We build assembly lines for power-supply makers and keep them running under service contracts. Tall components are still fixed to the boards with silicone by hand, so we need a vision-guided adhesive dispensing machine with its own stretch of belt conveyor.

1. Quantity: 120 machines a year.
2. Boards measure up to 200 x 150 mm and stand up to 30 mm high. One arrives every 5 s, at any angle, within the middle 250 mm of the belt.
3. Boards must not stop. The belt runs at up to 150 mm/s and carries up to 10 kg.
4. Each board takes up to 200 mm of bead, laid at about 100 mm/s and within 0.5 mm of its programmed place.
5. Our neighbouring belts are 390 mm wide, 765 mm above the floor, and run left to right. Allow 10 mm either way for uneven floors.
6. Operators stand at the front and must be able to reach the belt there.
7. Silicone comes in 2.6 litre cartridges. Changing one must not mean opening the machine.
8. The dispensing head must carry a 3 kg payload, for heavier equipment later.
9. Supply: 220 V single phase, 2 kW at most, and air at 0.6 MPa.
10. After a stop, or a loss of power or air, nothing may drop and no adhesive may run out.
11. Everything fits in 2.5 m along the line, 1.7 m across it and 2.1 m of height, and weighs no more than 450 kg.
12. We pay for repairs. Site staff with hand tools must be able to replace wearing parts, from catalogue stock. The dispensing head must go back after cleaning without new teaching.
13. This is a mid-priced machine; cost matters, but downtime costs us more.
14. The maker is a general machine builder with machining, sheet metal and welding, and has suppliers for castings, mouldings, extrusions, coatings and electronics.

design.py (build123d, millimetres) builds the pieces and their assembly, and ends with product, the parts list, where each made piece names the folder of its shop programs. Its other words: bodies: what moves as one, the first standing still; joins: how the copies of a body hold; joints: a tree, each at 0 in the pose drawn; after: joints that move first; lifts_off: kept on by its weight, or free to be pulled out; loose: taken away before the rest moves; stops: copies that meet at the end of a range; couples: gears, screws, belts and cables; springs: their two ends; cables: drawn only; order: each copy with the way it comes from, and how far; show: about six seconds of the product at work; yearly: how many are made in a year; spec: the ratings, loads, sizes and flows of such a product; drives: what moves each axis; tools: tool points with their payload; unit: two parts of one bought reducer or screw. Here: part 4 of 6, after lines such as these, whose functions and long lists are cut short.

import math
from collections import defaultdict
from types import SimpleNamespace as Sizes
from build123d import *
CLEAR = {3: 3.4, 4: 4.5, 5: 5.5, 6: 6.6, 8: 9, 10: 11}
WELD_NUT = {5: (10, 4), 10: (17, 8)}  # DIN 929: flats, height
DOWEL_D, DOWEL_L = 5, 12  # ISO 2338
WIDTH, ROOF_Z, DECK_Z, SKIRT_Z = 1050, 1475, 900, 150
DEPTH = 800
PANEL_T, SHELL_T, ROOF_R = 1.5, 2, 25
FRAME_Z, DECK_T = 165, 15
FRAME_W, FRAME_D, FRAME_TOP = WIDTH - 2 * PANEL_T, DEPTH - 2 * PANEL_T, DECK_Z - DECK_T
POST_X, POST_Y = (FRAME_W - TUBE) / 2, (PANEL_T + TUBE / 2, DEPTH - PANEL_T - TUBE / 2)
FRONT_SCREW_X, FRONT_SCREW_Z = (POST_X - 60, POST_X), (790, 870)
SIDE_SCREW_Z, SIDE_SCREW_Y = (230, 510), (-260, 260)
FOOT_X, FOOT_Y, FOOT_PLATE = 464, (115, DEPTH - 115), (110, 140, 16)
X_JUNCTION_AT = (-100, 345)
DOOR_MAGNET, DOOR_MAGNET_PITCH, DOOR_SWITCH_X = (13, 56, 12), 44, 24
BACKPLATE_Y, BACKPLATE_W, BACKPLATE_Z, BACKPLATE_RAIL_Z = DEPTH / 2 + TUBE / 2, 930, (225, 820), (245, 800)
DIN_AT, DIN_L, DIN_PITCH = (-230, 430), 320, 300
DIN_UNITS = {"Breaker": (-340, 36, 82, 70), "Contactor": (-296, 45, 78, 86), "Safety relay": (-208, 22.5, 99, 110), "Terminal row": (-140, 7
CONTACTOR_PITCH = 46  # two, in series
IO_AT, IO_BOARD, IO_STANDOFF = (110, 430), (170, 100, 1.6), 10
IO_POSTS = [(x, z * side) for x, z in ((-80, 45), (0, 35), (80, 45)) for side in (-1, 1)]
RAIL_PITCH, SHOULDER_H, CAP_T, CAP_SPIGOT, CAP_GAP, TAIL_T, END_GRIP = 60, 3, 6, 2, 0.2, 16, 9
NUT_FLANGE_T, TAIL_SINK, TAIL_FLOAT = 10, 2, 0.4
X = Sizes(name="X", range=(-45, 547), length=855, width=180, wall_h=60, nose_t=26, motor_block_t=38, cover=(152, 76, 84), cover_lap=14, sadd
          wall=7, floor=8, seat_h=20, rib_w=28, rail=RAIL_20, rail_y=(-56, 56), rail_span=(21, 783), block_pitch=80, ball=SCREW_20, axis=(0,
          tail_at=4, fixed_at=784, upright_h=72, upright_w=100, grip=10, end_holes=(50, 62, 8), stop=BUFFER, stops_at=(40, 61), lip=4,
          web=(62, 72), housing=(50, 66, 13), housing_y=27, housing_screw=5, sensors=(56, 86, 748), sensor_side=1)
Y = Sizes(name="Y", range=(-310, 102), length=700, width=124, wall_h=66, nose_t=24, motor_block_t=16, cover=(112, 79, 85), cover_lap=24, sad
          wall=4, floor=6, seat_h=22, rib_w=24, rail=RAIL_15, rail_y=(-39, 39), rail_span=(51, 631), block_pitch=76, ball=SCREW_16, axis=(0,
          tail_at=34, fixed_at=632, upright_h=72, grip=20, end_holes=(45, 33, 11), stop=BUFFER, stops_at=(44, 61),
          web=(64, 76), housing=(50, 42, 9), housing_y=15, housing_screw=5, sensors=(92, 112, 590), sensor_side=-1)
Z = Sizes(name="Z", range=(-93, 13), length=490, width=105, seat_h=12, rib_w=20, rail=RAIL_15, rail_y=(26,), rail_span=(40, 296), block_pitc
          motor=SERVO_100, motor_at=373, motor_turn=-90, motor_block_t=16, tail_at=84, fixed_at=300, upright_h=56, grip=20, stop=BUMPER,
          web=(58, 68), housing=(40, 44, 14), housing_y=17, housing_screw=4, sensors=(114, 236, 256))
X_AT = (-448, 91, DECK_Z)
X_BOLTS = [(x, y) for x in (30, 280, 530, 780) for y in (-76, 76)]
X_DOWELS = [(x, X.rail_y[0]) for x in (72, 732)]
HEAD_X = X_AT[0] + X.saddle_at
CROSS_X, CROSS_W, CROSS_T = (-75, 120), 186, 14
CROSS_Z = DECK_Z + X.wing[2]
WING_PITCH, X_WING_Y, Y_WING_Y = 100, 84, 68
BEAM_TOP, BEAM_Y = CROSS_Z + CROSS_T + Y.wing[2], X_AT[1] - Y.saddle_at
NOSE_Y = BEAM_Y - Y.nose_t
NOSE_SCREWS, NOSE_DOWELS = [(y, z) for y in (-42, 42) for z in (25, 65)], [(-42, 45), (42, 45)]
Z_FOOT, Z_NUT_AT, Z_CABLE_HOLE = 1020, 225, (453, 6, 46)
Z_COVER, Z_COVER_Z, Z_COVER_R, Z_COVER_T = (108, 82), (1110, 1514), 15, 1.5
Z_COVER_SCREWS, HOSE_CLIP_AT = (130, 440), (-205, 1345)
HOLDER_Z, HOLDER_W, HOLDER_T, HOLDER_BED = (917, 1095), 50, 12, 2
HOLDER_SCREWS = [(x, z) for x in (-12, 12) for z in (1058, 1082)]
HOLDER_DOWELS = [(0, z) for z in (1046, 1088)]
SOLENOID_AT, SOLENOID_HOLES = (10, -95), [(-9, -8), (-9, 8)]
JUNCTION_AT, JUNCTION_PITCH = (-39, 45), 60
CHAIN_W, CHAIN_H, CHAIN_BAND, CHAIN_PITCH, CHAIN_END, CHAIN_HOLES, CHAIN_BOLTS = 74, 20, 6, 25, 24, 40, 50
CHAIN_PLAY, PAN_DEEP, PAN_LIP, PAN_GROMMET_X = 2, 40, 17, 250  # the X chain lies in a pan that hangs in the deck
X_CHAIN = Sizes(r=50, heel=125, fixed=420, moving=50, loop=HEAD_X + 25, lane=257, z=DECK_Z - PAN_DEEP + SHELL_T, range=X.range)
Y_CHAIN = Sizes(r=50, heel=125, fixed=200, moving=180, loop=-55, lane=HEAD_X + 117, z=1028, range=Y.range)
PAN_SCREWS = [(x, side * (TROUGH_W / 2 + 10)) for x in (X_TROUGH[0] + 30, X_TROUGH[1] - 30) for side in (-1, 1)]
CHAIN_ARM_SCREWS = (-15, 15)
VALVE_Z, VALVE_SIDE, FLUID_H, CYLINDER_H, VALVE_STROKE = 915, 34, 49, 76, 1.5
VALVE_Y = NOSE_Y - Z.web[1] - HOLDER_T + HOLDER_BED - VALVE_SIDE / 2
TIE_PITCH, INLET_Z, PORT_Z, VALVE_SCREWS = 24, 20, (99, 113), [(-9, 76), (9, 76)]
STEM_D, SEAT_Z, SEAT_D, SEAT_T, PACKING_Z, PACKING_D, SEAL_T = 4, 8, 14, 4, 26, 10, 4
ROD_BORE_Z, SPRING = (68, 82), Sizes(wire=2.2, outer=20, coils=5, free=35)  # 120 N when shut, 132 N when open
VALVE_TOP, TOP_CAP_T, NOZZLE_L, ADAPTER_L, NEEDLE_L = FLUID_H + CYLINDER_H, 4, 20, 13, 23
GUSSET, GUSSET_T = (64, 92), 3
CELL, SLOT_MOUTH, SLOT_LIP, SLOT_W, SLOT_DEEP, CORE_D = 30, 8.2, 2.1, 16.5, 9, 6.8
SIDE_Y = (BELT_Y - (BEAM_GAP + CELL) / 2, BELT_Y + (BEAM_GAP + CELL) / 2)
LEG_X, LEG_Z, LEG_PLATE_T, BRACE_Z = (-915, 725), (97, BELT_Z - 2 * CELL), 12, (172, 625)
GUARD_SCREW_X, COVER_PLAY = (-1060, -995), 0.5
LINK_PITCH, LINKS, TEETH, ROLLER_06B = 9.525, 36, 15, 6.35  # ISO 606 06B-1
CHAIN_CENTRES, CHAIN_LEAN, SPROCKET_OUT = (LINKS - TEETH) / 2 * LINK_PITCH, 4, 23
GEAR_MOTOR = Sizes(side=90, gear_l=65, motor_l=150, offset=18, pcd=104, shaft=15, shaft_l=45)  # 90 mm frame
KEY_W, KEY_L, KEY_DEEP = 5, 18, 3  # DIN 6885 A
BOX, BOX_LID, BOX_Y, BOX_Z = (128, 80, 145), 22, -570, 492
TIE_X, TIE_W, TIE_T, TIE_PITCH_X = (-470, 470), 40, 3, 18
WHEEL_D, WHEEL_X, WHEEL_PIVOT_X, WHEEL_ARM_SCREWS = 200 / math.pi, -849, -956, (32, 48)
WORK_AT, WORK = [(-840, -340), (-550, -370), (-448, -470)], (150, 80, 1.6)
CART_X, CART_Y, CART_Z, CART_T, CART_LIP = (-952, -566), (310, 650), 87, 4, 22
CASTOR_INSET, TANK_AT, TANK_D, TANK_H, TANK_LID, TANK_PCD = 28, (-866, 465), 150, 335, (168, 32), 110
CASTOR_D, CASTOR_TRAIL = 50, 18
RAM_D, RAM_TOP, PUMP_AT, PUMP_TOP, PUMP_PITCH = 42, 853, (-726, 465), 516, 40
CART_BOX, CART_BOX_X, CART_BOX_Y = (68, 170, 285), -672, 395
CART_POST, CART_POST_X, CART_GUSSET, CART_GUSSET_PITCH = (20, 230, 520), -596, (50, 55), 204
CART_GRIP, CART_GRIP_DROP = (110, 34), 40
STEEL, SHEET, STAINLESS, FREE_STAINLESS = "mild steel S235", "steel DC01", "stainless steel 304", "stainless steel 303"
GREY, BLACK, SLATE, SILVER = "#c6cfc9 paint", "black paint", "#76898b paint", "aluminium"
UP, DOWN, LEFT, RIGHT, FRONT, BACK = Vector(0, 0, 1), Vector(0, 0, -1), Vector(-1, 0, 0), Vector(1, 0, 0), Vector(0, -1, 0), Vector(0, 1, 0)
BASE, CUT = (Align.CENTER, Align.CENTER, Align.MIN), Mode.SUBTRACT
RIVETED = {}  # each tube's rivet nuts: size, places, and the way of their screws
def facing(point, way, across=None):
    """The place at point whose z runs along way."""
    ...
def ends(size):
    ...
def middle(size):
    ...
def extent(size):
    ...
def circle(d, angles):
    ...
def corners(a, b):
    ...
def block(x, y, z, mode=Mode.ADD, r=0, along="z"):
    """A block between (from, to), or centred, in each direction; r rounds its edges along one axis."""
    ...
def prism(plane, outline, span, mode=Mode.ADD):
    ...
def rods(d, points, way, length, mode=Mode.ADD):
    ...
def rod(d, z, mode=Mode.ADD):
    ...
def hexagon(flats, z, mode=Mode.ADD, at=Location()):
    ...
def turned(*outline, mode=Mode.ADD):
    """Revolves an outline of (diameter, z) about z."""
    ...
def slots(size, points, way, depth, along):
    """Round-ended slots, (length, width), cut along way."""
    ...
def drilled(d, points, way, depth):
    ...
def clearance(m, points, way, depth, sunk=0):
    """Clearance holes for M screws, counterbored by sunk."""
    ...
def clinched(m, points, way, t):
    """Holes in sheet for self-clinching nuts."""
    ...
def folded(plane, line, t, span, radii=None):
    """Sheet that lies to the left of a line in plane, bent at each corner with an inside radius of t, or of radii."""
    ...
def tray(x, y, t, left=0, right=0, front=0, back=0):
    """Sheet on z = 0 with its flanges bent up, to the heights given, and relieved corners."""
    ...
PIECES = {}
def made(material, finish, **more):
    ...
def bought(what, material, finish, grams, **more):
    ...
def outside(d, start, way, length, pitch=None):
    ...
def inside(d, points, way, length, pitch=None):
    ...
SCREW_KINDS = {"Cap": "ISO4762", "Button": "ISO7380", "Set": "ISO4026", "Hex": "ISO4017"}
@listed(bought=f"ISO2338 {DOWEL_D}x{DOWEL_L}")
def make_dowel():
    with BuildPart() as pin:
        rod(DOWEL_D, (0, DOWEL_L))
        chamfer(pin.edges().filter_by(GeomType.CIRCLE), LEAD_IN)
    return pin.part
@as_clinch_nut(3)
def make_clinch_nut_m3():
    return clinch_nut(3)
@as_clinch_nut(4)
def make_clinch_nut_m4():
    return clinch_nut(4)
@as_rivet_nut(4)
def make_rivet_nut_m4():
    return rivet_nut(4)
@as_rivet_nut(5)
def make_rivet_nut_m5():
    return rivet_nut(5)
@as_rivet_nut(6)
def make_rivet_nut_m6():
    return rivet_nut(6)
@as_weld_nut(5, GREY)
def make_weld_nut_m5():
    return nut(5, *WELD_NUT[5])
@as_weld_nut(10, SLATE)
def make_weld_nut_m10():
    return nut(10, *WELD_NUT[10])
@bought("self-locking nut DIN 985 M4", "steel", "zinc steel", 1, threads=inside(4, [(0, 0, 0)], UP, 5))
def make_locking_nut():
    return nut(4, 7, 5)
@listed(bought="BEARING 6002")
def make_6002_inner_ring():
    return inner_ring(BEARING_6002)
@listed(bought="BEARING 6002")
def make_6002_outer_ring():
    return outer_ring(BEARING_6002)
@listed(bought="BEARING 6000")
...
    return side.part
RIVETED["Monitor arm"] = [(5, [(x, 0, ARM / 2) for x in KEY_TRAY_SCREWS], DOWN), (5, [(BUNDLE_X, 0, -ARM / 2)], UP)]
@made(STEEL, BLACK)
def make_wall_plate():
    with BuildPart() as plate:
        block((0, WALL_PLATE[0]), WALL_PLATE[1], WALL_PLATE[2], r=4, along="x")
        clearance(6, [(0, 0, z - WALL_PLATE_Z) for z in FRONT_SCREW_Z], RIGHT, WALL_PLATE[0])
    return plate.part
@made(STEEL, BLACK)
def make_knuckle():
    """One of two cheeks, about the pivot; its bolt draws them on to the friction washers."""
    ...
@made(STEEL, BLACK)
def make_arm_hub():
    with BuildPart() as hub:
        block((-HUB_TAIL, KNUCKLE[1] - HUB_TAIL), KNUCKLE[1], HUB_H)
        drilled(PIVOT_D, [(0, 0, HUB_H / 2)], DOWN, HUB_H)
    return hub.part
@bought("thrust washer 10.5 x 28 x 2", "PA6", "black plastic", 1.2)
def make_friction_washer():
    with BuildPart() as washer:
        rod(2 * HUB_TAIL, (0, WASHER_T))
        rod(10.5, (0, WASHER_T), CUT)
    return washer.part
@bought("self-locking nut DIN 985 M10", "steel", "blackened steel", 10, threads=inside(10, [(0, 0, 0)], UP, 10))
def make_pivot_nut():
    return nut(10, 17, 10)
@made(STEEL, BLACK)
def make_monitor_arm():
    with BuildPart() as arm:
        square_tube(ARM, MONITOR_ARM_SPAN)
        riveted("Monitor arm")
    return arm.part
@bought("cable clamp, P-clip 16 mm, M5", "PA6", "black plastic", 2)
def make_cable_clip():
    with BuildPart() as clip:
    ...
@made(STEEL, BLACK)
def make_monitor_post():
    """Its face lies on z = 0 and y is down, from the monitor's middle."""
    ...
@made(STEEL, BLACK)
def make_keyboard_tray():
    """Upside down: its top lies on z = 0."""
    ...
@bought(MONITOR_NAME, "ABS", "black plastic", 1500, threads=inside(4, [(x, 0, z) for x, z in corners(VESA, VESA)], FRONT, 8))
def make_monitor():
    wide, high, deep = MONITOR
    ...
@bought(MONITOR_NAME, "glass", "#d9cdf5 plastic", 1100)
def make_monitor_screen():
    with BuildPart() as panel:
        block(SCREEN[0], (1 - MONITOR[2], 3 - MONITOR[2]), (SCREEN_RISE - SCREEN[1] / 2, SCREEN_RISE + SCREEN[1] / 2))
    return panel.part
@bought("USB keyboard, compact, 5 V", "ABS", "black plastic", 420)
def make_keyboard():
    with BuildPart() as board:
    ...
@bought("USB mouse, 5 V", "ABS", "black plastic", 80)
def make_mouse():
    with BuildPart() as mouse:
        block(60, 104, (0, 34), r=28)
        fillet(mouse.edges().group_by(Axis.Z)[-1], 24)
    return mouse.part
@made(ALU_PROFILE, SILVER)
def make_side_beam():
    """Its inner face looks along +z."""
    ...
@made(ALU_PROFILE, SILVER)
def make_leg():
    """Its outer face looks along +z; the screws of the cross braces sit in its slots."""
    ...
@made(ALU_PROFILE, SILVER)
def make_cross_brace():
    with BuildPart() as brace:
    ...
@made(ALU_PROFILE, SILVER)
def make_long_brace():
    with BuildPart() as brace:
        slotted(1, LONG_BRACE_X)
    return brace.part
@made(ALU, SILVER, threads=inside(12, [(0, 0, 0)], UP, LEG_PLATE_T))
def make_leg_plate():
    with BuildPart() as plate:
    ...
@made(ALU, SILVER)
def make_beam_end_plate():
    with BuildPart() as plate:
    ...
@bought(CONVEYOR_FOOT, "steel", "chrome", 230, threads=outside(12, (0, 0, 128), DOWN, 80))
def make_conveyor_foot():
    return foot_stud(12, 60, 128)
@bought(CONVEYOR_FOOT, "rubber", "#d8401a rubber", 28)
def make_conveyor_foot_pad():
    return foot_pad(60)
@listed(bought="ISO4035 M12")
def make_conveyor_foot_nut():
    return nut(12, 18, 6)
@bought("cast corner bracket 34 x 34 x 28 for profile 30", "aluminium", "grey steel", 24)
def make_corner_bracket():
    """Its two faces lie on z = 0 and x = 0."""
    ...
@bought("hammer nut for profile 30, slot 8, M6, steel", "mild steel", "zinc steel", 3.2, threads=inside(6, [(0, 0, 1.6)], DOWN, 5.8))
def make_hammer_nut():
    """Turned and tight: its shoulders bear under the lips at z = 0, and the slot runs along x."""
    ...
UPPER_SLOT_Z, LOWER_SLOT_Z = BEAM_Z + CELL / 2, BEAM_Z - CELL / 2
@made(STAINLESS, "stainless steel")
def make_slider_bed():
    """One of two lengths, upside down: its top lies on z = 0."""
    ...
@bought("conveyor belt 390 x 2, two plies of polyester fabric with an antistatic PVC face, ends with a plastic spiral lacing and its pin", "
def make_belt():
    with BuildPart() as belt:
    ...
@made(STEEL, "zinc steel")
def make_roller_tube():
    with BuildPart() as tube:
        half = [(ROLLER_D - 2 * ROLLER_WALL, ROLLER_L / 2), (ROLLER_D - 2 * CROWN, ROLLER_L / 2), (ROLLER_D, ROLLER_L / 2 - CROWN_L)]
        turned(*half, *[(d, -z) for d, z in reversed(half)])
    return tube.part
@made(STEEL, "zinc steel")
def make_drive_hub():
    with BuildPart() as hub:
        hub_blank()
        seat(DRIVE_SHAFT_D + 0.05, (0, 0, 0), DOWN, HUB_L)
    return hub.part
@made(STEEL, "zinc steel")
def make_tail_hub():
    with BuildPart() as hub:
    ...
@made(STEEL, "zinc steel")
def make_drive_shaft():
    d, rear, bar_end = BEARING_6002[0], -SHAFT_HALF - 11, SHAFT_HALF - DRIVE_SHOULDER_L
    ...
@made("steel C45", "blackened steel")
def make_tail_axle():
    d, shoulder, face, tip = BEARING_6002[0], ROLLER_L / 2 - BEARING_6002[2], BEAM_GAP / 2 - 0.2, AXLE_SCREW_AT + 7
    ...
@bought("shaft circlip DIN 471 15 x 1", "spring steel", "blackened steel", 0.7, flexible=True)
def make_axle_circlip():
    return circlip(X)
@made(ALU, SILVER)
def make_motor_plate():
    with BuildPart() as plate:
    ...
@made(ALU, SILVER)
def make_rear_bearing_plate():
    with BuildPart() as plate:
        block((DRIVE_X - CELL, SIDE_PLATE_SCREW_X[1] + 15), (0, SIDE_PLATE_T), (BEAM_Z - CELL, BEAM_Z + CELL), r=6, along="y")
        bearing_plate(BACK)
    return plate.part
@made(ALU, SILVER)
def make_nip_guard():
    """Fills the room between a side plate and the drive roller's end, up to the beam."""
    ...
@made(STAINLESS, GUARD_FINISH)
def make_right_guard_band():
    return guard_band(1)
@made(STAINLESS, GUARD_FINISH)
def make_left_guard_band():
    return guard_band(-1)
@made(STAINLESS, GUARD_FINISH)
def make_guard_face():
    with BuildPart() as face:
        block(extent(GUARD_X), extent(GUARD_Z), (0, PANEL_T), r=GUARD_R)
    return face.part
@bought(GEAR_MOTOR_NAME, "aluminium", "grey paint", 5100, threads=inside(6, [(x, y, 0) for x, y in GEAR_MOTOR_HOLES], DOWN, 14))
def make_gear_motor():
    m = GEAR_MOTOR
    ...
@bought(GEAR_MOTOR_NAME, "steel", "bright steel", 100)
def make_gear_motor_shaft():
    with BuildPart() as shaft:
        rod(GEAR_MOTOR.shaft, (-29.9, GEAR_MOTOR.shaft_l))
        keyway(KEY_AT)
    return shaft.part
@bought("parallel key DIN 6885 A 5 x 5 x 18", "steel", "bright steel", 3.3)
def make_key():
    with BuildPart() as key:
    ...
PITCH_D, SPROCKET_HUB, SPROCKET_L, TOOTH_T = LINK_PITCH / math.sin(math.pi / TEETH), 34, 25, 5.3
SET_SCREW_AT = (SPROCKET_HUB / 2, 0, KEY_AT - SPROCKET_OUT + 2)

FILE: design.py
@bought("sprocket 06B-1, 15 teeth, bore 15, keyway 5", "steel C45", "steel", 168, threads=inside(5, [SET_SCREW_AT], LEFT, 7.2))
def make_sprocket():
    with BuildPart() as wheel:
        rod(PITCH_D + 3.8, ends(TOOTH_T))
        with BuildSketch():
            with PolarLocations(PITCH_D / 2, TEETH):
                Circle(ROLLER_06B / 2 + 0.03)
                Polygon((-1.2, -2.9), (3, -4.6), (3, 4.6), (-1.2, 2.9), align=None)
        extrude(amount=TOOTH_T, both=True, mode=CUT)
        rod(SPROCKET_HUB, (TOOTH_T / 2, SPROCKET_L - TOOTH_T / 2))
        rod(GEAR_MOTOR.shaft, (-TOOTH_T, SPROCKET_L), CUT)
        block((0, 9.8), KEY_W, (-TOOTH_T, SPROCKET_L), CUT)
        rods(5, [SET_SCREW_AT], LEFT, 8, CUT)
    return wheel.part


def chain_pins():
    """The pins' places, one pitch apart, round a sprocket at the origin and another at x = CHAIN_CENTRES."""
    run, wrap, r = CHAIN_CENTRES / LINK_PITCH, TEETH / 2, PITCH_D / 2
    pins = []
    for k in range(LINKS):
        half, s = divmod(k, run + wrap)
        pin = Vector(s * LINK_PITCH, r) if s < run else Vector(CHAIN_CENTRES, 0) + Vector(0, r).rotate(Axis.Z, (run - s) * 360 / TEETH)
        pins.append(Vector(CHAIN_CENTRES, 0) - pin if half else pin)
    return pins


@bought(f"roller chain 06B-1, simplex, {LINKS} pitches", "steel", "grey steel", 140)
def make_roller_chain():
    pins = chain_pins()
    with BuildPart() as chain:
        with BuildSketch(Plane.XY.offset(2.9), Plane.XY.offset(-5.4)):
            with Locations((CHAIN_CENTRES / 2, 0)):
                SlotCenterToCenter(CHAIN_CENTRES, PITCH_D + 8)
                SlotCenterToCenter(CHAIN_CENTRES, PITCH_D - 8, mode=CUT)
        extrude(amount=2.5)
        rods(ROLLER_06B, [p + DOWN * 3 for p in pins], UP, 6)
        rods(3.3, [p + DOWN * 6.75 for p in pins], UP, 13.5)
    return chain.part


BOX_X = LEG_X[0] + CELL
BOX_BODY = BOX[0] - SHELL_T - 1
BOX_SCREW_Y, LID_SCREW_X, LID_SCREW_PITCH = (20, 60), BOX[0] - 14, 40
BOX_GLANDS, BOX_EARTH, LID_EARTH_DROP = [(30, 24), (30, 56), (60, 24)], (85, 40), 61
PALE = "#c3c8dc paint"


@made(SHEET, PALE)
def make_control_box():
    """Its front lies on z = 0 and y is down; the left wall, top and bottom are folded back."""
    _, deep, high = BOX
    with BuildPart() as box:
        tray((0, BOX_BODY - SHELL_T), (-high, 0), SHELL_T, deep, 0, deep, deep)
        clearance(6, [(0, BOX_Z - BRACE_Z[1], y) for y in BOX_SCREW_Y], RIGHT, SHELL_T)
        clinched(4, [(LID_SCREW_X, 0, deep / 2 + z) for z in ends(LID_SCREW_PITCH)], FRONT, SHELL_T)
        drilled(16.2, [(x, 0, z) for x, z in BOX_GLANDS], FRONT, SHELL_T)
        clearance(4, [(BOX_EARTH[0], 0, BOX_EARTH[1])], FRONT, SHELL_T)
    return box.part


@made(SHEET, PALE)
def make_control_box_back():
    with BuildPart() as back:
        block((0, BOX_BODY - SHELL_T), (-BOX[2], 0), (0, SHELL_T))
    return back.part


CONTROLLER_CUT, CONTROLLER_PITCH = (52, 80), 90


@made(SHEET, PALE)
def make_control_box_lid():
    wide, high = BOX[1] + 3 * SHELL_T + 2 * COVER_PLAY, BOX[2] + 2 * SHELL_T + 2 * COVER_PLAY
    with BuildPart() as lid:
        tray(wide, high, SHELL_T, *[BOX_LID] * 4)
        block(*CONTROLLER_CUT, (0, SHELL_T), CUT)
        clearance(4, [(0, y, 0) for y in (*ends(CONTROLLER_PITCH), -LID_EARTH_DROP)], UP, SHELL_T)
        clearance(4, [(SHELL_T / 2 + x, -high / 2, BOX[0] - LID_SCREW_X) for x in ends(LID_SCREW_PITCH)], BACK, SHELL_T)  # screwed against the box's underside
    return lid.part


@bought("speed controller with knob, switch and a 24 V run input, 220 V, for a 120 W motor", "ABS", "black plastic", 260)
def make_speed_controller():
    with BuildPart() as unit:
        block(60, 100, (0, 4), r=2)
        block(CONTROLLER_CUT[0] - 0.5, CONTROLLER_CUT[1] - 0.5, (-90, 0))
        rods(26, [(0, 18, 4)], UP, 14)
        block(20, (-30, -16), (4, 9))
        rods(CLEAR[4], [(0, y, 0) for y in ends(CONTROLLER_PITCH)], UP, 4, CUT)
    return unit.part


@made(STAINLESS, "stainless steel")
def make_tie_bracket():
    """Holds the conveyor parallel to X: from its rear beam to the cabinet's front."""
    near = SIDE_Y[1] + CELL / 2
    with BuildPart() as tie:
        folded(Plane.YZ, [(near + TIE_T, LOWER_SLOT_Z - 14), (near + TIE_T, UPPER_SLOT_Z - 6), (0, UPPER_SLOT_Z - 6), (0, TIE_HOLES[0][1] + 10)], TIE_T, TIE_W)
        clearance(6, [(0, near, LOWER_SLOT_Z)], BACK, TIE_T)
        clearance(5, [(x, 0, TIE_HOLES[0][1]) for x in ends(TIE_PITCH_X)], FRONT, TIE_T)
    return tie.part


WHEEL_RISE, WHEEL_REACH, WHEEL_OUT = WHEEL_D / 2 - 0.2, WHEEL_X - WHEEL_PIVOT_X, 27
ENCODER_HOLES = circle(30, (0, 120, 240))
ENCODER_NAME = "incremental encoder 38, 2000 pulses, 24 V, 6 mm shaft"


ENCODER_ARM = "encoder mounting arm with internal spring and setting screw, presses with 10 N"


@bought(ENCODER_ARM, "aluminium", SILVER, 140)
def make_encoder_arm():
    """Stands on z = 0 with its pivot over the origin."""
    with BuildPart() as arm:
        block((-18, 56), 24, (0, 8), r=3)
        block((-9, 25), (-15, 10), (8, WHEEL_RISE + 22), r=4, along="y")
        rods(24, [(0, -15.9, WHEEL_RISE)], BACK, 25.9)
        rods(6, [(14, -2, WHEEL_RISE + 22)], UP, 6)  # setting screw
        rods(12.1, [(0, -16, WHEEL_RISE)], BACK, 22, CUT)
        rods(CLEAR[6], [(x, 0, 0) for x in WHEEL_ARM_SCREWS], UP, 8, CUT)
    return arm.part


@bought(ENCODER_ARM, "aluminium", SILVER, 50)
def make_encoder_lever():
    """The encoder's face lies on y = -16."""
    with BuildPart() as lever:
        block((0, WHEEL_REACH), (-21, -16), (WHEEL_RISE - 9, WHEEL_RISE + 9))
        rods(20, [(0, -25, WHEEL_RISE)], BACK, 9)
        rods(12, [(0, -16, WHEEL_RISE)], BACK, 21.9)
        hexagon(6, (0, 3), CUT, facing((0, -25, WHEEL_RISE), BACK))
        rods(40, [(WHEEL_REACH, -21, WHEEL_RISE)], BACK, 5)
        rods(20.1, [(WHEEL_REACH, -21, WHEEL_RISE)], BACK, 5, CUT)
        rods(CLEAR[3], [(WHEEL_REACH + x, -21, WHEEL_RISE + z) for x, z in ENCODER_HOLES], BACK, 5, CUT)
    return lever.part


@bought(ENCODER_NAME, "aluminium", BLACK, 90, threads=inside(3, [(x, y, 0) for x, y in ENCODER_HOLES], DOWN, 6))
def make_encoder():
    with BuildPart() as case:
        rod(38, (-35, 0))
        rod(20, (0, 4))
        rod(6.1, (-20, 4), CUT)
        rods(3, [(x, y, 0) for x, y in ENCODER_HOLES], DOWN, 6, CUT)
    return case.part


@bought(ENCODER_NAME, "stainless steel", "bright steel", 10)
def make_encoder_shaft():
    with BuildPart() as shaft:
        rod(6, (-19.9, 23))
    return shaft.part


WHEEL_NAME = "measuring wheel 200 mm, polyurethane tyre, clamp hub 6"


@bought(WHEEL_NAME, "aluminium", SILVER, 30)
def make_wheel_hub():
    with BuildPart() as hub:
        turned((6, 0), (34, 0), (34, 12), (30, 12), (30, 10), (12, 10), (12, 12), (6, 12))
    return hub.part


@bought(WHEEL_NAME, "TPU", "#9be02a plastic", 30)
def make_wheel_tyre():
    with BuildPart() as tyre:
        turned((34, 0), (WHEEL_D - 2, 0), (WHEEL_D, 1), (WHEEL_D, 11), (WHEEL_D - 2, 12), (34, 12))
    return tyre.part


WORK_NAME = "workpiece: the customer's unpowered assembly, 150 x 80"


@bought(WORK_NAME, "FR4", "#e4d8a8 plastic", 40, prop=True)
def make_workpiece():
    with BuildPart() as board:
        block(WORK[0], WORK[1], (0, WORK[2]), r=2)
    return board.part


@bought(WORK_NAME, "aluminium", "#24302a plastic", 70, prop=True)
def make_workpiece_parts():
    z = WORK[2]
    with BuildPart() as parts:
        block((-62, 66), (18, 22), (z, z + 24))
        block((-62, -30), (-12, 20), (z, z + 20), r=2)
        for x, d, high in ((-16, 16, 24), (42, 12, 20), (58, 12, 16)):
            rods(d, [(x, y, z) for y in (20 - d / 2, 21 - 1.4 * d)], UP, high)
    return parts.part


@bought(WORK_NAME, "steel", "#f0a018 plastic", 60, prop=True)
def make_workpiece_coil():
    with BuildPart() as coil:
        block((-2, 26), (-24, 10), (WORK[2], WORK[2] + 26), r=3, along="y")
    return coil.part


# ---------------------------------------------------------------- adhesive cart

CASTORS_AT = [(x, y) for x in (CART_X[0] + CASTOR_INSET, CART_X[1] - CASTOR_INSET) for y in (CART_Y[0] + CASTOR_INSET, CART_Y[1] - CASTOR_INSET)]

TANK_HOLES, PUMP_HOLES = circle(TANK_PCD, (45, 165, 285)), corners(PUMP_PITCH, PUMP_PITCH)[::3]
CART_BOX_AT, CART_BOX_HOLES = (CART_BOX_X + CART_BOX[0] / 2, CART_BOX_Y + CART_BOX[1] / 2), [(0, y) for y in (-30, 50)]
CASTOR_Z = CART_Z - CART_T - WELD_NUT[10][1]
CASTOR_AXLE = Vector(CASTOR_TRAIL, 0, CASTOR_D / 2 - CASTOR_Z)
OUTLET_Z, LID_TOP_Z = 45, TANK_H + TANK_LID[1]


@made(STEEL, SLATE)
def make_cart_base():
    """Upside down: its top lies on z = 0."""
    under = lambda points: [(x, -y, 0) for x, y in points]
    with BuildPart() as base:
        tray(CART_X, (-CART_Y[1], -CART_Y[0]), CART_T, *[CART_LIP] * 4)
        clearance(10, under(CASTORS_AT), UP, CART_T)
        clearance(8, under(about(TANK_AT, TANK_HOLES) + about(PUMP_AT, PUMP_HOLES)), UP, CART_T)
        clearance(6, under(about(CART_BOX_AT, CART_BOX_HOLES)), UP, CART_T)
    return base.part


CASTOR = "swivel castor 50 with brake, stem M10 x 10, 40 kg"


@bought(CASTOR, "steel", "zinc steel", 50, threads=outside(10, (0, 0, 0), UP, 10))
def make_castor():
    with BuildPart() as stem:
        rod(10, (-16, 10))
        rod(36, (-8, 0))
    return stem.part


@bought(CASTOR, "steel", BLACK, 65)
def make_castor_fork():
    x, _, z = CASTOR_AXLE
    with BuildPart() as fork:
        rod(38, (-18, -8.1))
        rod(10.1, (-16.1, -8.1), CUT)
        for side in (-1, 1):
            prism(Plane.XZ, [(-12, -17), (x - 8, z - 7), (x + 8, z - 7), (x + 14, -17)], (side * 11, side * 13.5)[::side])
        rods(8, [CASTOR_AXLE + FRONT * 16], BACK, 32)
        block((x + 6, x + 36), 22, (-21, -18))  # brake pedal
    return fork.part


@bought(CASTOR, "PA6", "black plastic", 35)
def make_castor_wheel():
    with BuildPart() as wheel:
        rods(CASTOR_D, [CASTOR_AXLE + FRONT * 10], BACK, 20)
        fillet(wheel.edges().filter_by(GeomType.CIRCLE), 3)
        rods(8.1, [CASTOR_AXLE + FRONT * 10], BACK, 20, CUT)
    return wheel.part


TANK = "pressure tank for 2600 ml cartridges, 0.7 MPa, with clamped lid, relief valve and follower ram"


@bought(TANK, "steel", SLATE, 7500, threads=inside(8, [(x, y, 0) for x, y in TANK_HOLES], UP, 12) + inside(16, [(TANK_D / 2 + 4, 0, OUTLET_Z)], LEFT, 10, 1.5))
def make_tank():
    d, high = TANK_LID
    with BuildPart() as tank:
        turned((0, 0), (TANK_D, 0), (TANK_D, TANK_H), (d, TANK_H), (d, TANK_H + high - 4), (d - 8, TANK_H + high), (0, TANK_H + high))
        rods(26, [(0, 0, OUTLET_Z)], RIGHT, TANK_D / 2 + 4)
        for side in (-1, 1):  # the lid's two toggle clamps
            y = side * d / 2
            block(56, (y - side * 12, y + side * 8), (TANK_H - 8, TANK_H + high), r=8, along="y")
            block(48, (y - side * 14, y + side * 6), (TANK_H - 66, TANK_H - 8), r=5, along="y")
            rods(10, [(-32, y + side * 3, TANK_H - 36)], RIGHT, 64)
            rods(15, [(x, y + side * 8, TANK_H + 15) for x in (-12, 12)], FRONT * side, 5, CUT)
            block(32, (y + side * 6, y), (TANK_H - 24, TANK_H - 14), CUT)
        rod(TANK_D - 10, (20, TANK_H), CUT)
        rods(16, [(TANK_D / 2 + 4, 0, OUTLET_Z)], LEFT, 10, CUT)
        rods(8, [(x, y, 0) for x, y in TANK_HOLES], UP, 12, CUT)
    return tank.part


@bought(TANK, "aluminium", SILVER, 1500)
def make_tank_ram():
    low, top = LID_TOP_Z, RAM_TOP - CART_Z
    with BuildPart() as ram:
        turned((0, low), (RAM_D + 6, low), (RAM_D + 6, low + 26), (RAM_D, low + 26), (RAM_D, top - 44), (RAM_D + 3, top - 44), (RAM_D + 3, top - 18), (26, top - 18), (26, top), (0, top))
        rods(9, [(RAM_D / 2 + 10, 0, low)], UP, top - low - 30)  # level rod
        block((0, RAM_D / 2 + 14), 12, (top - 40, top - 30))
        rods(11, [(0, 0, top - 36)], LEFT, RAM_D / 2 + 14)
    return ram.part


@bought(TANK, "aluminium", "chrome", 300)
def make_tank_regulator():
    with BuildPart() as unit:
        rods(24, [(-44, -28, LID_TOP_Z)], UP, 100)
        block((-60, -28), (-44, -12), (LID_TOP_Z + 44, LID_TOP_Z + 78), r=3)
        rods(36, [(-72, -40, LID_TOP_Z + 60)], FRONT, 16)  # gauge
    return unit.part


PUMP = "air-driven booster pump for adhesive, 10:1, with check valves"
PUMP_H, PUMP_NECK, PUMP_OUT = PUMP_TOP - CART_Z, 271, (0, 44, 76)


@bought(PUMP, "stainless steel", "stainless steel", 3200, threads=inside(8, [(x, y, 0) for x, y in PUMP_HOLES], UP, 12))
def make_pump():
    with BuildPart() as pump:
        block(60, 60, (0, 66), r=4)
        rod(36, (66, PUMP_NECK))
        rods(9, [(x, y, 66) for x, y in corners(42, 42)], UP, PUMP_NECK - 66)
        hexagon(30, (0, 24), at=facing((30, 0, OUTLET_Z), RIGHT))
        hexagon(26, (0, 22), at=facing((0, -30, 28), FRONT))
        rods(16, [(0, 0, PUMP_OUT[2])], BACK, PUMP_OUT[1])
        rods(16, [(-30, 0, OUTLET_Z)], RIGHT, 10, CUT)
        rods(8, [(x, y, 0) for x, y in PUMP_HOLES], UP, 12, CUT)
    return pump.part


@bought(PUMP, "aluminium", SILVER, 1300)
def make_pump_air_motor():
    with BuildPart() as motor:
        block(72, 66, (PUMP_NECK, PUMP_H), r=5)
        block(34, 66, (PUMP_NECK + 10, PUMP_NECK + 84), CUT, r=6, along="y")
        rod(18, (PUMP_NECK, PUMP_NECK + 90))
        rod(28, (PUMP_NECK + 44, PUMP_NECK + 66))
        block((36, 46), 30, (PUMP_H - 60, PUMP_H - 6))
    return motor.part


FEED_L = PUMP_AT[0] - 30 - TANK_AT[0] - TANK_D / 2 - 4


@bought("ball valve M16x1.5 with a union, 100 bar", "stainless steel", "stainless steel", 160, threads=outside(16, (0, 0, 0), DOWN, 9, 1.5))
def make_feed_valve():
    with BuildPart() as valve:
        rod(16, (-9, FEED_L + 9))
        hexagon(26, (0, FEED_L))
        rods(8, [(0, 0, FEED_L / 2)], BACK, 24)
        block(8, (22, 25), (FEED_L / 2 - 12, FEED_L / 2 + 12))
        rod(8, (-9, FEED_L + 9), CUT)
    return valve.part


@bought("pump control box 24 V 6 W: solenoid valve, pressure regulator and level alarm", "steel", SLATE, 3000, threads=inside(6, [(x, y, 0) for x, y in CART_BOX_HOLES], UP, 10))
def make_pump_control():
    wide, deep, high = CART_BOX
    with BuildPart() as box:
        block(wide, deep, (0, high), r=2)
        block(50, (-50, -10), (high, high + 24), r=3)
        rods(24, [(14, -30, high + 24)], UP, 30)
        rods(6, [(x, y, 0) for x, y in CART_BOX_HOLES], UP, 10, CUT)
    return box.part


@made(STEEL, SLATE)
def make_cart_upright():
    """Its web lies on z = 0 and x is down; web and flanges are welded to the base, and the slot is the cart's grip."""
    flange, wide, high = CART_POST
    with BuildPart() as upright_plate:
        tray((-high, 0), wide, SHELL_T, front=flange, back=flange)
        slots(CART_GRIP, [(CART_GRIP_DROP - high, 0, 0)], UP, SHELL_T, BACK)
    return upright_plate.part


@made(STEEL, SLATE)
def make_cart_gusset():
    """Its corner between base and upright is the origin, and y is up."""
    wide, high = CART_GUSSET
    with BuildPart() as gusset:
        prism(Plane.XY, [(0, 0), (0, high), (-4, high), (-wide, 4), (-wide, 0)], (0, GUSSET_T))
    return gusset.part


@bought("rubber edge bush for a hand slot 110 x 34", "rubber", "black rubber", 6)
def make_grip_bush():
    return oval_bush(CART_GRIP, SHELL_T + 2)


# ---------------------------------------------------------------- putting it together

PLACES, BODIES, JOINS, GROUPS, EARTHS = defaultdict(list), defaultdict(list), [], [], {}


def copies(name, piece):
    return [place * piece for place in PLACES[name]]


def numbers(vector):
    return [round(v, 4) + 0.0 for v in Vector(vector)]

class Bench:
    """A group that is put together by itself, in its own frame; it notes each copy's place, body and way in."""

    def __init__(self, name, frame=Location(), body="frame"):
        self.name, self.frame, self.body, self.steps = name, frame, body, []

    def point(self, p):
        return numbers((self.frame * Location(Vector(p))).position)

    def way(self, v):
        return numbers(Vector(self.point(v)) - self.frame.position)

    def enter(self, piece, places=((0, 0, 0),), body=None):
        names = []
        for place in places:
            PLACES[piece].append(self.frame * (place if isinstance(place, Location) else Location(Vector(place))))
            names.append(f"{piece}-{len(PLACES[piece])}")
        BODIES[body or self.body] += names
        return names

    def step(self, names, side=None, travel=0, then=(), **more):
        """From its place a copy leaves toward side, and then by further straight moves."""
        way_in = {"path": [self.way(move) for move in (side * travel, *then)]} if then else {"from": self.way(side), "travel": travel} if side else {}
        self.steps.append({"put": names, **way_in, **more})
        return names

    def put(self, piece, places=((0, 0, 0),), side=None, travel=60, body=None, **more):
        return self.step(self.enter(piece, places, body), side, travel, **more)

    def unit(self, pieces, place, side, travel, bodies=None):
        """The parts of one bought unit, which go in together."""
        return self.step([self.enter(piece, [place], body)[0] for piece, body in zip(pieces, bodies or [None] * len(pieces))], side, travel)

    def fit(self, other, side, travel):
        GROUPS.append({"group": other.name, "steps": other.steps})
        self.step([f"@{other.name}"], side, travel)

    def screw(self, kind, m, length, points, way, body=None, then=()):
        """Screws whose heads bear at points, driven along way."""
        PIECES[f"{kind} screw M{m}x{length}"] = {"bought": f"{SCREW_KINDS[kind]} M{m}x{length}"}
        return self.put(f"{kind} screw M{m}x{length}", [facing(p, -way) for p in points], -way, length + 30, body, then=then)

    def sheet(self, piece, place, side, travel, *nuts):
        """A sheet piece goes in with its clinch nuts, which are given as their screws meet it: (size, points, way, thickness)."""
        press = Bench(f"{piece.lower()} {len(PLACES[piece]) + 1} with its nuts", self.frame, self.body)
        host = press.put(piece, [place])
        for m, points, way, t in nuts:
            join("crimp", press.put(f"Clinch nut m{m}", [facing(Vector(p) + way * t, way) for p in points], way, 15), host)
        self.fit(press, side, travel)
        return host

    def rivet_nuts(self, tubes, points):
        """Sets a rivet nut, after coating, in the tubes' hole behind each of points."""
        holes = [(place * facing(p, -way), m, f"{tube}-{k}") for tube in tubes for k, place in enumerate(PLACES[tube], 1) for m, at, way in RIVETED[tube] for p in at]
        for point in points:
            place, m, host = min(holes, key=lambda h: (h[0].position - Vector(point)).length)
            join("stake", self.put(f"Rivet nut m{m}", [place], Plane(place).z_dir, 20), [host])

    def weld_nuts(self, host, m, points, side):
        join("weld", self.put(f"Weld nut m{m}", [facing(p, side) for p in points], side, 20), host)

    def bolt(self, points, way, grip, body=None):
        """M4 screws through grip, with self-locking nuts."""
        self.screw("Button", 4, 12, points, way, body)
        self.put("Locking nut", [facing(Vector(p) + way * grip, way) for p in points], way, 15, body)

    def earth(self, name, point, way, t, tail):
        """An earth stud through sheet of thickness t, on bare metal; the lug's wire leaves along tail."""
        inner = Vector(point) + way * t
        self.screw("Button", 4, 10, [point], way)
        self.put("Earth lug", [facing(inner, way, tail.cross(way))], way, 20)
        self.put("Locking nut", [facing(inner + way, way)], way, 20)
        EARTHS[name] = inner + way * 3 + tail * 16

    def dowel(self, host, points, side, body=None):
        # m6 pins in H7 holes, captive between their two pieces, are drawn at one size
        join("press", self.put("Dowel", [facing(Vector(p) - side * (DOWEL_L / 2), side) for p in points], side, 20, body), [f"{host}-1"])

    def hammer_nuts(self, points, side, slot):
        """Each drops into its slot, and is turned a quarter."""
        for p in points:
            self.put("Hammer nut", [facing(Vector(p) - side * SLOT_LIP, side, slot)], side, 20, turn={"at": self.point(p), "axis": self.way(side), "angle": 90})


def join(kind, these, those):
    JOINS.extend([a, b, kind] for a, b in (zip(these, those) if len(these) == len(those) else ((a, b) for a in these for b in those)))


def at_z(points, z):
    return [(x, y, z) for x, y in points]


def at_y(points, y):
    return [(x, y, z) for x, z in points]


def at_x(points, x):
    return [(x, y, z) for y, z in points]


# ---- the three axes; their screws, and those of valve and sprockets, are set with medium thread locker

X.frame, X.base, X.moving, X.motor_name, X.tail_name = Location(X_AT), "frame", "carriage", "Servo", "6002"
Y.frame, Y.base, Y.moving, Y.motor_name, Y.tail_name = facing((HEAD_X, BEAM_Y, BEAM_TOP), DOWN, BACK), "beam", "carriage", "Servo", "6000"
Z.frame, Z.base, Z.moving, Z.motor_name, Z.tail_name = facing((HEAD_X, NOSE_Y, Z_FOOT), FRONT, UP), "beam", "slide", "Brake servo", "608"


def on_screw(u, x):
    return facing((x, *u.axis), RIGHT)


def on_motor(u):
    return on_screw(u, u.motor_at) * Rot(0, 0, u.motor_turn)


def nut_at(u):
    return Z_NUT_AT if u is Z else u.saddle_at


def spindle_group(u):
    """The ball screw with its nut housing and both bearing blocks."""
    n, b, turning, shoulder, flange = u.name, u.ball, f"{u.name} screw", u.fixed_at + CAP_SPIGOT, nut_at(u) + u.housing[0] / 2
    fixed = Bench(f"{n} fixed bearing", u.frame, u.base)
    fixed.put(f"{n} bearing block", [(u.fixed_at, 0, 0)])
    fixed.unit([f"{n} pair outer ring", f"{n} pair inner ring"], on_screw(u, shoulder), LEFT, 40, [None, turning])
    fixed.put(f"{n} bearing cap", [on_screw(u, u.fixed_at)], LEFT, 20)
    fixed.screw("Cap", b.cap_screw, 12, cap_holes(u, u.fixed_at - CAP_T), RIGHT)
    u.far_bumpers = fixed.put(u.stop.name, [facing(p, LEFT) for p in stops_at(u, u.fixed_at, False)], LEFT, 20)
    tail = Bench(f"{n} tail", u.frame, u.base)
    tail.put(f"{n} tail block", [(u.tail_at, 0, 0)])
    u.near_bumpers = tail.put(u.stop.name, [facing(p, RIGHT) for p in stops_at(u, u.tail_at + TAIL_T, True)], RIGHT, 20)
    bench = Bench(f"{n} spindle", u.frame, turning)
    screw = bench.enter(f"{n} ball screw", [on_screw(u, shoulder)])
    bench.step(screw + bench.enter(f"{n} ball nut", [on_screw(u, flange)], u.moving))
    bench.put(f"{n} nut housing", [(nut_at(u), 0, 0)], LEFT, flange, u.moving)
    bench.screw("Cap", b.screw, 16, about_axis(u, flange + NUT_FLANGE_T, b.pcd, b.angles), LEFT, u.moving)
    bench.fit(fixed, RIGHT, b.journal_l + b.end_l + 30)
    bench.put(f"{n} spacer", [on_screw(u, shoulder + b.pair[2])], RIGHT)
    bench.put(f"{n} lock nut", [on_screw(u, shoulder + b.pair[2] + spacer_l(u))], RIGHT)
    groove = shoulder - thread_l(u) - b.tail[2]
    _, inner = bench.unit([f"{u.tail_name} outer ring", f"{u.tail_name} inner ring"], on_screw(u, groove), LEFT, 30, [u.base, None])
    join("press", [inner], screw)  # a k5 journal, drawn at the ring's size
    join("snap", bench.put(f"{n} circlip", [on_screw(u, groove - b.clip[1])], LEFT, 20), screw)
    bench.fit(tail, LEFT, 50)
    return bench


def stand_upright(bench, u, x, t, tail):
    _, m, screws, _ = footing(u, tail)
    bench.screw("Cap", m, u.grip + 10, [(x + t / 2, y, u.seat_h + u.grip) for y in screws], DOWN)


def close_end(bench, u, piece, x, side):
    screws, dowels = end_fixings(u, x)
    bench.dowel(f"{u.name} channel", dowels, side)
    bench.put(piece, [(x, 0, 0)], side)
    bench.screw("Cap", 6, 20, [Vector(p) + side * END_GRIP for p in screws], -side)


def carry(bench, u, piece, place):
    bench.put(piece, [place], UP, body=u.moving)
    bench.screw("Cap", u.rail.screw, block_screw_l(u), at_z(about((u.saddle_at, 0), block_holes(u)), u.seat_h + u.rail.top + block_grip(u)), DOWN, u.moving)
    bench.screw("Cap", u.housing_screw, extent(u.web) + 2, at_z(about((nut_at(u), 0), housing_holes(u)), u.web[1] - u.housing_screw - 0.5), DOWN, u.moving)


def close_cover(bench, u):
    bench.put(f"{u.name} cover", side=UP)
    bench.screw("Button", 4, 16, at_z(cover_holes(u), u.cover[2]), DOWN)


def axis_group(u):
    n, bench = u.name, Bench(f"{u.name} axis", u.frame, u.base)
    base = "Z plate" if u is Z else f"{n} channel"
    bench.put(base)
    bench.put(f"{n} rail", [(0, y, u.seat_h) for y in u.rail_y], UP, 80)
    bench.screw("Cap", u.rail.screw, 20, [(x, y, u.seat_h + u.rail.high - u.rail.sink) for x in rail_holes(u) for y in u.rail_y], DOWN)
    for x, turn in zip(ends(u.block_pitch)[::-1], (0, 180)):  # their grease nipples look outward
        bench.put(f"{n} guide block", [Pos(u.saddle_at + x, y, u.seat_h) * Rot(0, 0, turn) for y in u.rail_y], LEFT, u.saddle_at + 100, u.moving)
    bench.dowel(base, [(x + t / 2, y, u.seat_h) for x, t, tail in uprights(u) for y in footing(u, tail)[3]], UP)
    bench.fit(spindle_group(u), UP, 90)
    if u is Z:
        bench.put("Z motor block", [(u.motor_at - u.motor_block_t, 0, 0)], UP)
    for x, t, tail in uprights(u):
        stand_upright(bench, u, x, t, tail)
    if u is not Z:
        carry(bench, u, f"{n} saddle", (u.saddle_at, 0, 0))
        close_end(bench, u, f"{n} motor block", u.length, RIGHT)
        close_end(bench, u, "X end block" if u is X else "Y nose", 0, LEFT)
    motor = Bench(f"{n} motor", u.frame, u.base)
    u.servo = motor.unit([f"{u.motor_name} motor", f"{u.motor_name} shaft"], on_motor(u), None, 0, [None, f"{n} screw"])
    hubs = motor.put(f"{n} coupling", [on_screw(u, u.motor_at - u.motor.shaft_l - 0.5)], LEFT, 30, f"{n} screw")
    bench.fit(motor, RIGHT, 90)
    join("clamp", hubs, [f"{n} ball screw-1", u.servo[1]])
    bench.screw("Cap", u.motor.screw, 12 if u is Z else 16, motor_holes(u, u.motor_at + u.motor.flange), LEFT)
    side, points = (DOWN, [(x, Z.axis[0], 0) for x in Z.sensors]) if u is Z else (BACK * u.sensor_side, sensor_holes(u))
    u.sensor_ends = [Vector(bench.point(Vector(p) + side * 20)) for p in points]
    bench.put(f"{n} sensor", [facing(p, side) for p in points], side, 30)
    if u is Y:
        close_cover(bench, u)
    return bench


def valve_group():
    frame = Location((HEAD_X, VALVE_Y, VALVE_Z))
    piston = Bench("piston", frame, "stem")
    piston.put("Piston")
    for name, (_, _, z, _), side in zip(("Rod o ring", "Piston o ring", "Tail o ring"), O_RING_GROOVES, (DOWN, UP, UP)):
        piston.put(name, [(0, 0, z)], side)
    cap = Bench("top cap", frame, "slide")
    cap.put("Top cap", [(0, 0, VALVE_TOP)])
    cap.put("Cap o ring", [(0, 0, VALVE_TOP - 1)], DOWN, 20)
    bench = Bench("valve", frame, "slide")
    bench.put("Fluid body")
    for k, z in enumerate(range(PACKING_Z, GLAND_Z, SEAL_T), 1):
        cup = Bench(f"packing {k}", frame, "slide")
        cup.put("Seal housing", [(0, 0, z)])
        cup.put("Stem o ring", [(0, 0, z + SEAL_T - 1)], UP, 20)
        cup.put("Housing o ring", [(0, 0, z + CUP_REBATE[1] / 2)], DOWN, 20)
        bench.fit(cup, UP, 40)
    bench.put("Packing nut", [(0, 0, GLAND_Z)], UP, 30)
    bench.put("Valve seat", [(0, 0, SEAT_Z)], DOWN, 30)
    bench.put("Valve stem", side=DOWN, travel=100, body="stem")
    bench.put("Air cylinder", side=UP)
    bench.screw("Cap", 3, 35, at_z(TIES, TIE_SEAT), UP)
    bench.put("Valve spring", [(0, 0, ROD_BORE_Z[1])], UP, 60)
    bench.fit(piston, UP, 70)  # a driver in each slot screws it against the stem's shoulder
    bench.fit(cap, UP, 50)
    bench.put("Stroke adjuster", [(0, 0, ADJUSTER_Z)], UP, 30, "stem")
    bench.screw("Set", 6, 8, [(0, 0, ROD_TOP + 8)], DOWN, "stem")
    bench.put("Nozzle cap", side=DOWN, travel=30)
    bench.put("Luer adapter", [(0, 0, -NOZZLE_L)], DOWN, 20)
    bench.put("Needle", [(0, 0, -NOZZLE_L - ADAPTER_L)], DOWN, 20)
    bench.put("Air fitting", [facing((VALVE_SIDE / 2, 0, z), RIGHT) for z in PORT_Z], RIGHT, 20)
    bench.put("Fluid elbow", [facing((0, -VALVE_SIDE / 2, INLET_Z), FRONT) * Rot(0, 0, ELBOW_LEAN)], FRONT, 20)
    back = VALVE_SIDE / 2 + HOLDER_T - HOLDER_BED
    bench.put("Valve holder", [(0, back, -VALVE_Z)], BACK, 20)
    bench.screw("Cap", 4, 12, at_y(VALVE_SCREWS, back - 4.5), FRONT)
    return bench


X_CHAIN.frame, Y_CHAIN.frame = Location((0, X_CHAIN.lane, X_CHAIN.z)), facing((Y_CHAIN.lane, 0, Y_CHAIN.z), UP, BACK)


def lay_chain(bench, u, chain, fixed, moving):
    """Gives the places of the fixed end's screws."""
    bench.put(f"{u.name} chain trough", [chain.frame * Pos(0, 0, -SHELL_T)], UP, body=fixed)
    bench.unit([f"{u.name} chain {part}" for part in ("fixed end", "loop", "moving end")], chain.frame * Pos(chain.loop, 0, 0), UP, 60, [fixed, f"{u.name} chain", moving])
    return [(chain.frame * Pos(chain_end(chain, False), y, 3)).position for y in ends(CHAIN_HOLES)]


def fit_robot(machine):
    """The X axis goes on the deck, and the rest is stacked on its saddle."""
    def on(frame, body):
        view = Bench(machine.name, frame, body)
        view.steps = machine.steps
        return view

    x, y, z = (on(u.frame, u.base) for u in (X, Y, Z))
    x.dowel("Deck", at_z(X_DOWELS, 0), UP)
    x.fit(axis_group(X), UP, 120)
    x.screw("Cap", 6, 20, at_z(X_BOLTS, X.floor), DOWN)
    close_cover(x, X)
    pan = Bench("X chain in its pan")
    pan.bolt(lay_chain(pan, X, X_CHAIN, "frame", "carriage"), DOWN, 3 + SHELL_T)
    pan.put("Grommet", [(PAN_GROMMET_X, X_CHAIN.lane, X_CHAIN.z - SHELL_T)], UP, 20)
    machine.fit(pan, UP, 80)
    machine.screw("Button", 4, 10, at_z(about((0, X_CHAIN.lane), PAN_SCREWS), DECK_Z + SHELL_T), DOWN)
    machine.put("Junction box", [facing((*X_JUNCTION_AT, DECK_Z), UP, BACK)], UP)
    machine.screw("Cap", 4, 12, [(X_JUNCTION_AT[0] + dx, X_JUNCTION_AT[1], DECK_Z + 4) for dx in ends(JUNCTION_PITCH)], DOWN)

    cross = Bench("cross plate", Location((HEAD_X, X_AT[1], CROSS_Z)), "carriage")
    cross.put("Cross plate")
    cross.put("Chain riser", [(0, 0, CROSS_T)], UP)
    cross.screw("Cap", 5, 16, at_z(RISER_SCREWS, 6), UP)
    cross.put("X chain arm", [(middle(X_ARM_SCREWS), CROSS_W / 2, chain_top(X_CHAIN) - CROSS_Z)], BACK)
    cross.screw("Cap", 4, 10, [(dx, CROSS_W / 2 + SHELL_T, CROSS_T / 2) for dx in X_ARM_SCREWS], FRONT)
    top = on(cross.frame, "carriage")
    top.dowel("X saddle", [(0, dy, 0) for dy in ends(2 * X_WING_Y)], UP)
    top.fit(cross, UP, 40)
    top.screw("Cap", 6, 16, at_z(corners(WING_PITCH, 2 * X_WING_Y), CROSS_T - 7), DOWN)
    top.dowel("Cross plate", [(dx, 0, CROSS_T) for dx in ends(2 * Y_WING_Y)], UP)
    machine.bolt([(chain_end(X_CHAIN, True), X_CHAIN.lane + dy, chain_top(X_CHAIN) + SHELL_T) for dy in ends(CHAIN_BOLTS)], DOWN, SHELL_T + 4, "carriage")

    y.fit(axis_group(Y), DOWN, 60)
    y.screw("Cap", 6, 40, at_z(about((Y.saddle_at, 0), corners(WING_PITCH, 2 * Y_WING_Y)), Y.wall_h + 1), UP, "carriage")
    machine.screw("Button", 4, 10, lay_chain(machine, Y, Y_CHAIN, "carriage", "beam"), DOWN, "carriage")
    beam = on(Location((HEAD_X, 0, BEAM_TOP)), "beam")
    arm_y = chain_end(Y_CHAIN, True)
    beam.put("Y chain arm", [(0, arm_y, 0)], UP)
    beam.screw("Cap", 4, 8, [(dx, arm_y, SHELL_T) for dx in CHAIN_ARM_SCREWS], DOWN)
    machine.bolt([(Y_CHAIN.lane + dx, arm_y, chain_top(Y_CHAIN) + SHELL_T) for dx in ends(CHAIN_BOLTS)], DOWN, SHELL_T + 4, "beam")
    beam.put("Solenoid valve", [(*SOLENOID_AT, 0)], UP)
    beam.screw("Cap", 3, 25, at_z(about(SOLENOID_AT, SOLENOID_HOLES), 18), DOWN)
    beam.put("Junction box", [(*JUNCTION_AT, 0)], UP)
    beam.screw("Cap", 4, 12, at_z(about(JUNCTION_AT, above_below(JUNCTION_PITCH)), 4), DOWN)

    z.dowel("Y nose", on_nose(NOSE_DOWELS, 0), UP)
    z.fit(axis_group(Z), UP, 60)
    z.screw("Cap", 6, 16, on_nose(NOSE_SCREWS, Z.seat_h - 6.5), DOWN)
    carry(z, Z, "Z slide", (0, 0, 0))
    head = on(Location((HEAD_X, NOSE_Y, 0)), "beam")
    head.dowel("Z slide", at_y(HOLDER_DOWELS, -Z.web[1]), FRONT, "slide")
    head.fit(valve_group(), FRONT, 60)
    head.screw("Cap", 5, 20, at_y(HOLDER_SCREWS, HOLDER_BED - HOLDER_T - Z.web[1]), BACK, "slide")
    clip = Vector(-Z_COVER[0] / 2, HOSE_CLIP_AT[0] - NOSE_Y, HOSE_CLIP_AT[1] - 15)
    head.sheet("Z cover", (0, -Z_COVER[1], 0), FRONT, 110, (3, [clip], RIGHT, Z_COVER_T))
    for side in (LEFT, RIGHT):
        head.screw("Button", 4, 8, [(side.X * Z_COVER[0] / 2, -Z.seat_h / 2, Z_FOOT + at) for at in Z_COVER_SCREWS], -side)
    head.put("Hose clip", [facing(clip, LEFT, UP)], LEFT, 20)
    head.screw("Button", 3, 5, [clip + LEFT * 1.5], RIGHT)


# ---- the cabinet

BAR_SCREWS = [(x, FRONT_SCREW_Z[0]) for x in PANEL_SCREW_X]
FRONT_SCREWS = corners(2 * POST_X, FRONT_SCREW_Z) + [(x, FRONT_SCREW_Z[1]) for x in PANEL_SCREW_X]
FLANK_SCREWS, ARM_SCREWS = SIDE_SCREWS + [(POST_Y[0], z) for z in SIDE_SCREW_Z], [(POST_Y[0], z) for z in FRONT_SCREW_Z]


def frame_group():
    bench = Bench("frame weldment")
    (front, rear), sides = POST_Y, ((-POST_X, BACK), (POST_X, FRONT))
    posts = [bench.enter("Corner post", [facing((x, y, FRAME_Z), out, UP)])[0] for x, y, out in ((-POST_X, front, FRONT), (-POST_X, rear, LEFT), (POST_X, front, RIGHT), (POST_X, rear, BACK))]

    def side_frame(x, along, ends_on):
        bench.step(ends_on[:1], *([RIGHT, 60] if x > 0 else []))
        rails = bench.put("Side rail", [facing((x, DEPTH / 2, z), UP, along) for z in (LOW_RAIL_Z, TOP_RAIL_Z)], RIGHT)
        bench.step(ends_on[1:], RIGHT, 60)
        post = bench.put("Middle post", [facing((x, DEPTH / 2, FRAME_Z + POST_L / 2), RIGHT, UP)], RIGHT)
        for end in ends_on + post:
            join("weld", rails, [end])
        return rails[1], post[0], rails[0]

    left = side_frame(*sides[0], posts[:2])
    tops = bench.put("Top rail", [(0, y, TOP_RAIL_Z) for y in (front, rear, DEPTH / 2)], RIGHT)
    lows = bench.put("Cross rail", [(0, y, LOW_RAIL_Z) for y in POST_Y] + [(0, DEPTH / 2, z) for z in BACKPLATE_RAIL_Z], RIGHT)
    bar = bench.put("Mounting bar", [(0, PANEL_T, 0)], RIGHT)
    right = side_frame(*sides[1], posts[2:])
    for (x, _), pair, (top, post, low) in zip(sides, (posts[:2], posts[2:]), (left, right)):
        join("weld", tops, pair + [top])
        join("weld", lows + bar, pair + [post, post, pair[0]])
        join("weld", bench.put("Foot plate", [facing((math.copysign(FOOT_X, x), y, FRAME_Z), UP, way) for y, way in zip(FOOT_Y, (RIGHT, LEFT))], DOWN), [low])
    bench.rivet_nuts(["Corner post", "Top rail", "Cross rail", "Side rail", "Middle post"],
                     [*at_z(FLOOR_SCREWS, FLOOR_Z), *at_z(DECK_SCREWS, FRAME_TOP), *at_y(BACKPLATE_SCREWS, BACKPLATE_Y), *at_y(FRONT_SCREWS, 0), *at_y(sum(REAR_SCREWS, []), DEPTH),
                      *at_x(FLANK_SCREWS, -WIDTH / 2), *at_x(FLANK_SCREWS + ARM_SCREWS, WIDTH / 2), FRAME_EARTH])
    bench.put("Earth lug", [facing(FRAME_EARTH, BACK)], BACK, 20)
    bench.screw("Button", 4, 10, [FRAME_EARTH + BACK], FRONT)
    return bench


def backplate_group():
    bench = Bench("backplate", Location((0, BACKPLATE_Y + SHELL_T, 0)))
    on = lambda x, z, out=0: facing((x, out, z), BACK)
    bench.sheet("Backplate", (0, -SHELL_T, 0), None, 0, (4, at_y(BACKPLATE_NUTS, 0), FRONT, SHELL_T), (3, at_y(about(IO_AT, IO_POSTS), 0), FRONT, SHELL_T))
    for name, at, holes in BACKPLATE_UNITS:
        bench.put(name, [on(*at)], BACK)
        bench.screw("Button", 4, 6, at_y(about(at, holes), 1 if name == "Din rail" else 2), FRONT)
    for name, (x, *_) in DIN_UNITS.items():
        for k in range(2 if name == "Contactor" else 1):
            join("snap", bench.put(name, [on(x + k * CONTACTOR_PITCH, DIN_AT[1])], BACK), ["Din rail-1"])
    posts = about(IO_AT, IO_POSTS)
    bench.put("Board standoff", [on(*p) for p in posts], BACK, 20)
    bench.put("Io board", [on(*IO_AT, IO_STANDOFF)], BACK)
    bench.screw("Button", 3, 6, at_y(posts, IO_STANDOFF + IO_BOARD[2]), FRONT)
    bench.put("Earth lug", [on(*EARTH_STUD_AT) * Rot(0, 0, 180)], BACK, 20)
    bench.screw("Button", 4, 6, at_y([EARTH_STUD_AT], 1), FRONT)
    return bench


def foot_group(name, at, nut_z):
    bench = Bench(f"{name} {len(PLACES[name]) + 1}")
    bench.unit([name, f"{name} pad"], (*at, 0), None, 0)
    bench.put(f"{name} nut", [(*at, nut_z)], UP)
    return bench


def door_switches(bench, z, side, length):
    bench.put("Door switch", [facing((x, DOOR_SWITCH_Y, z), side) for x in ends(2 * DOOR_SWITCH_X)], side)
    bench.screw("Button", 3, length, at_z(DOOR_SWITCH_SCREWS, z + 3 * side.Z), -side)
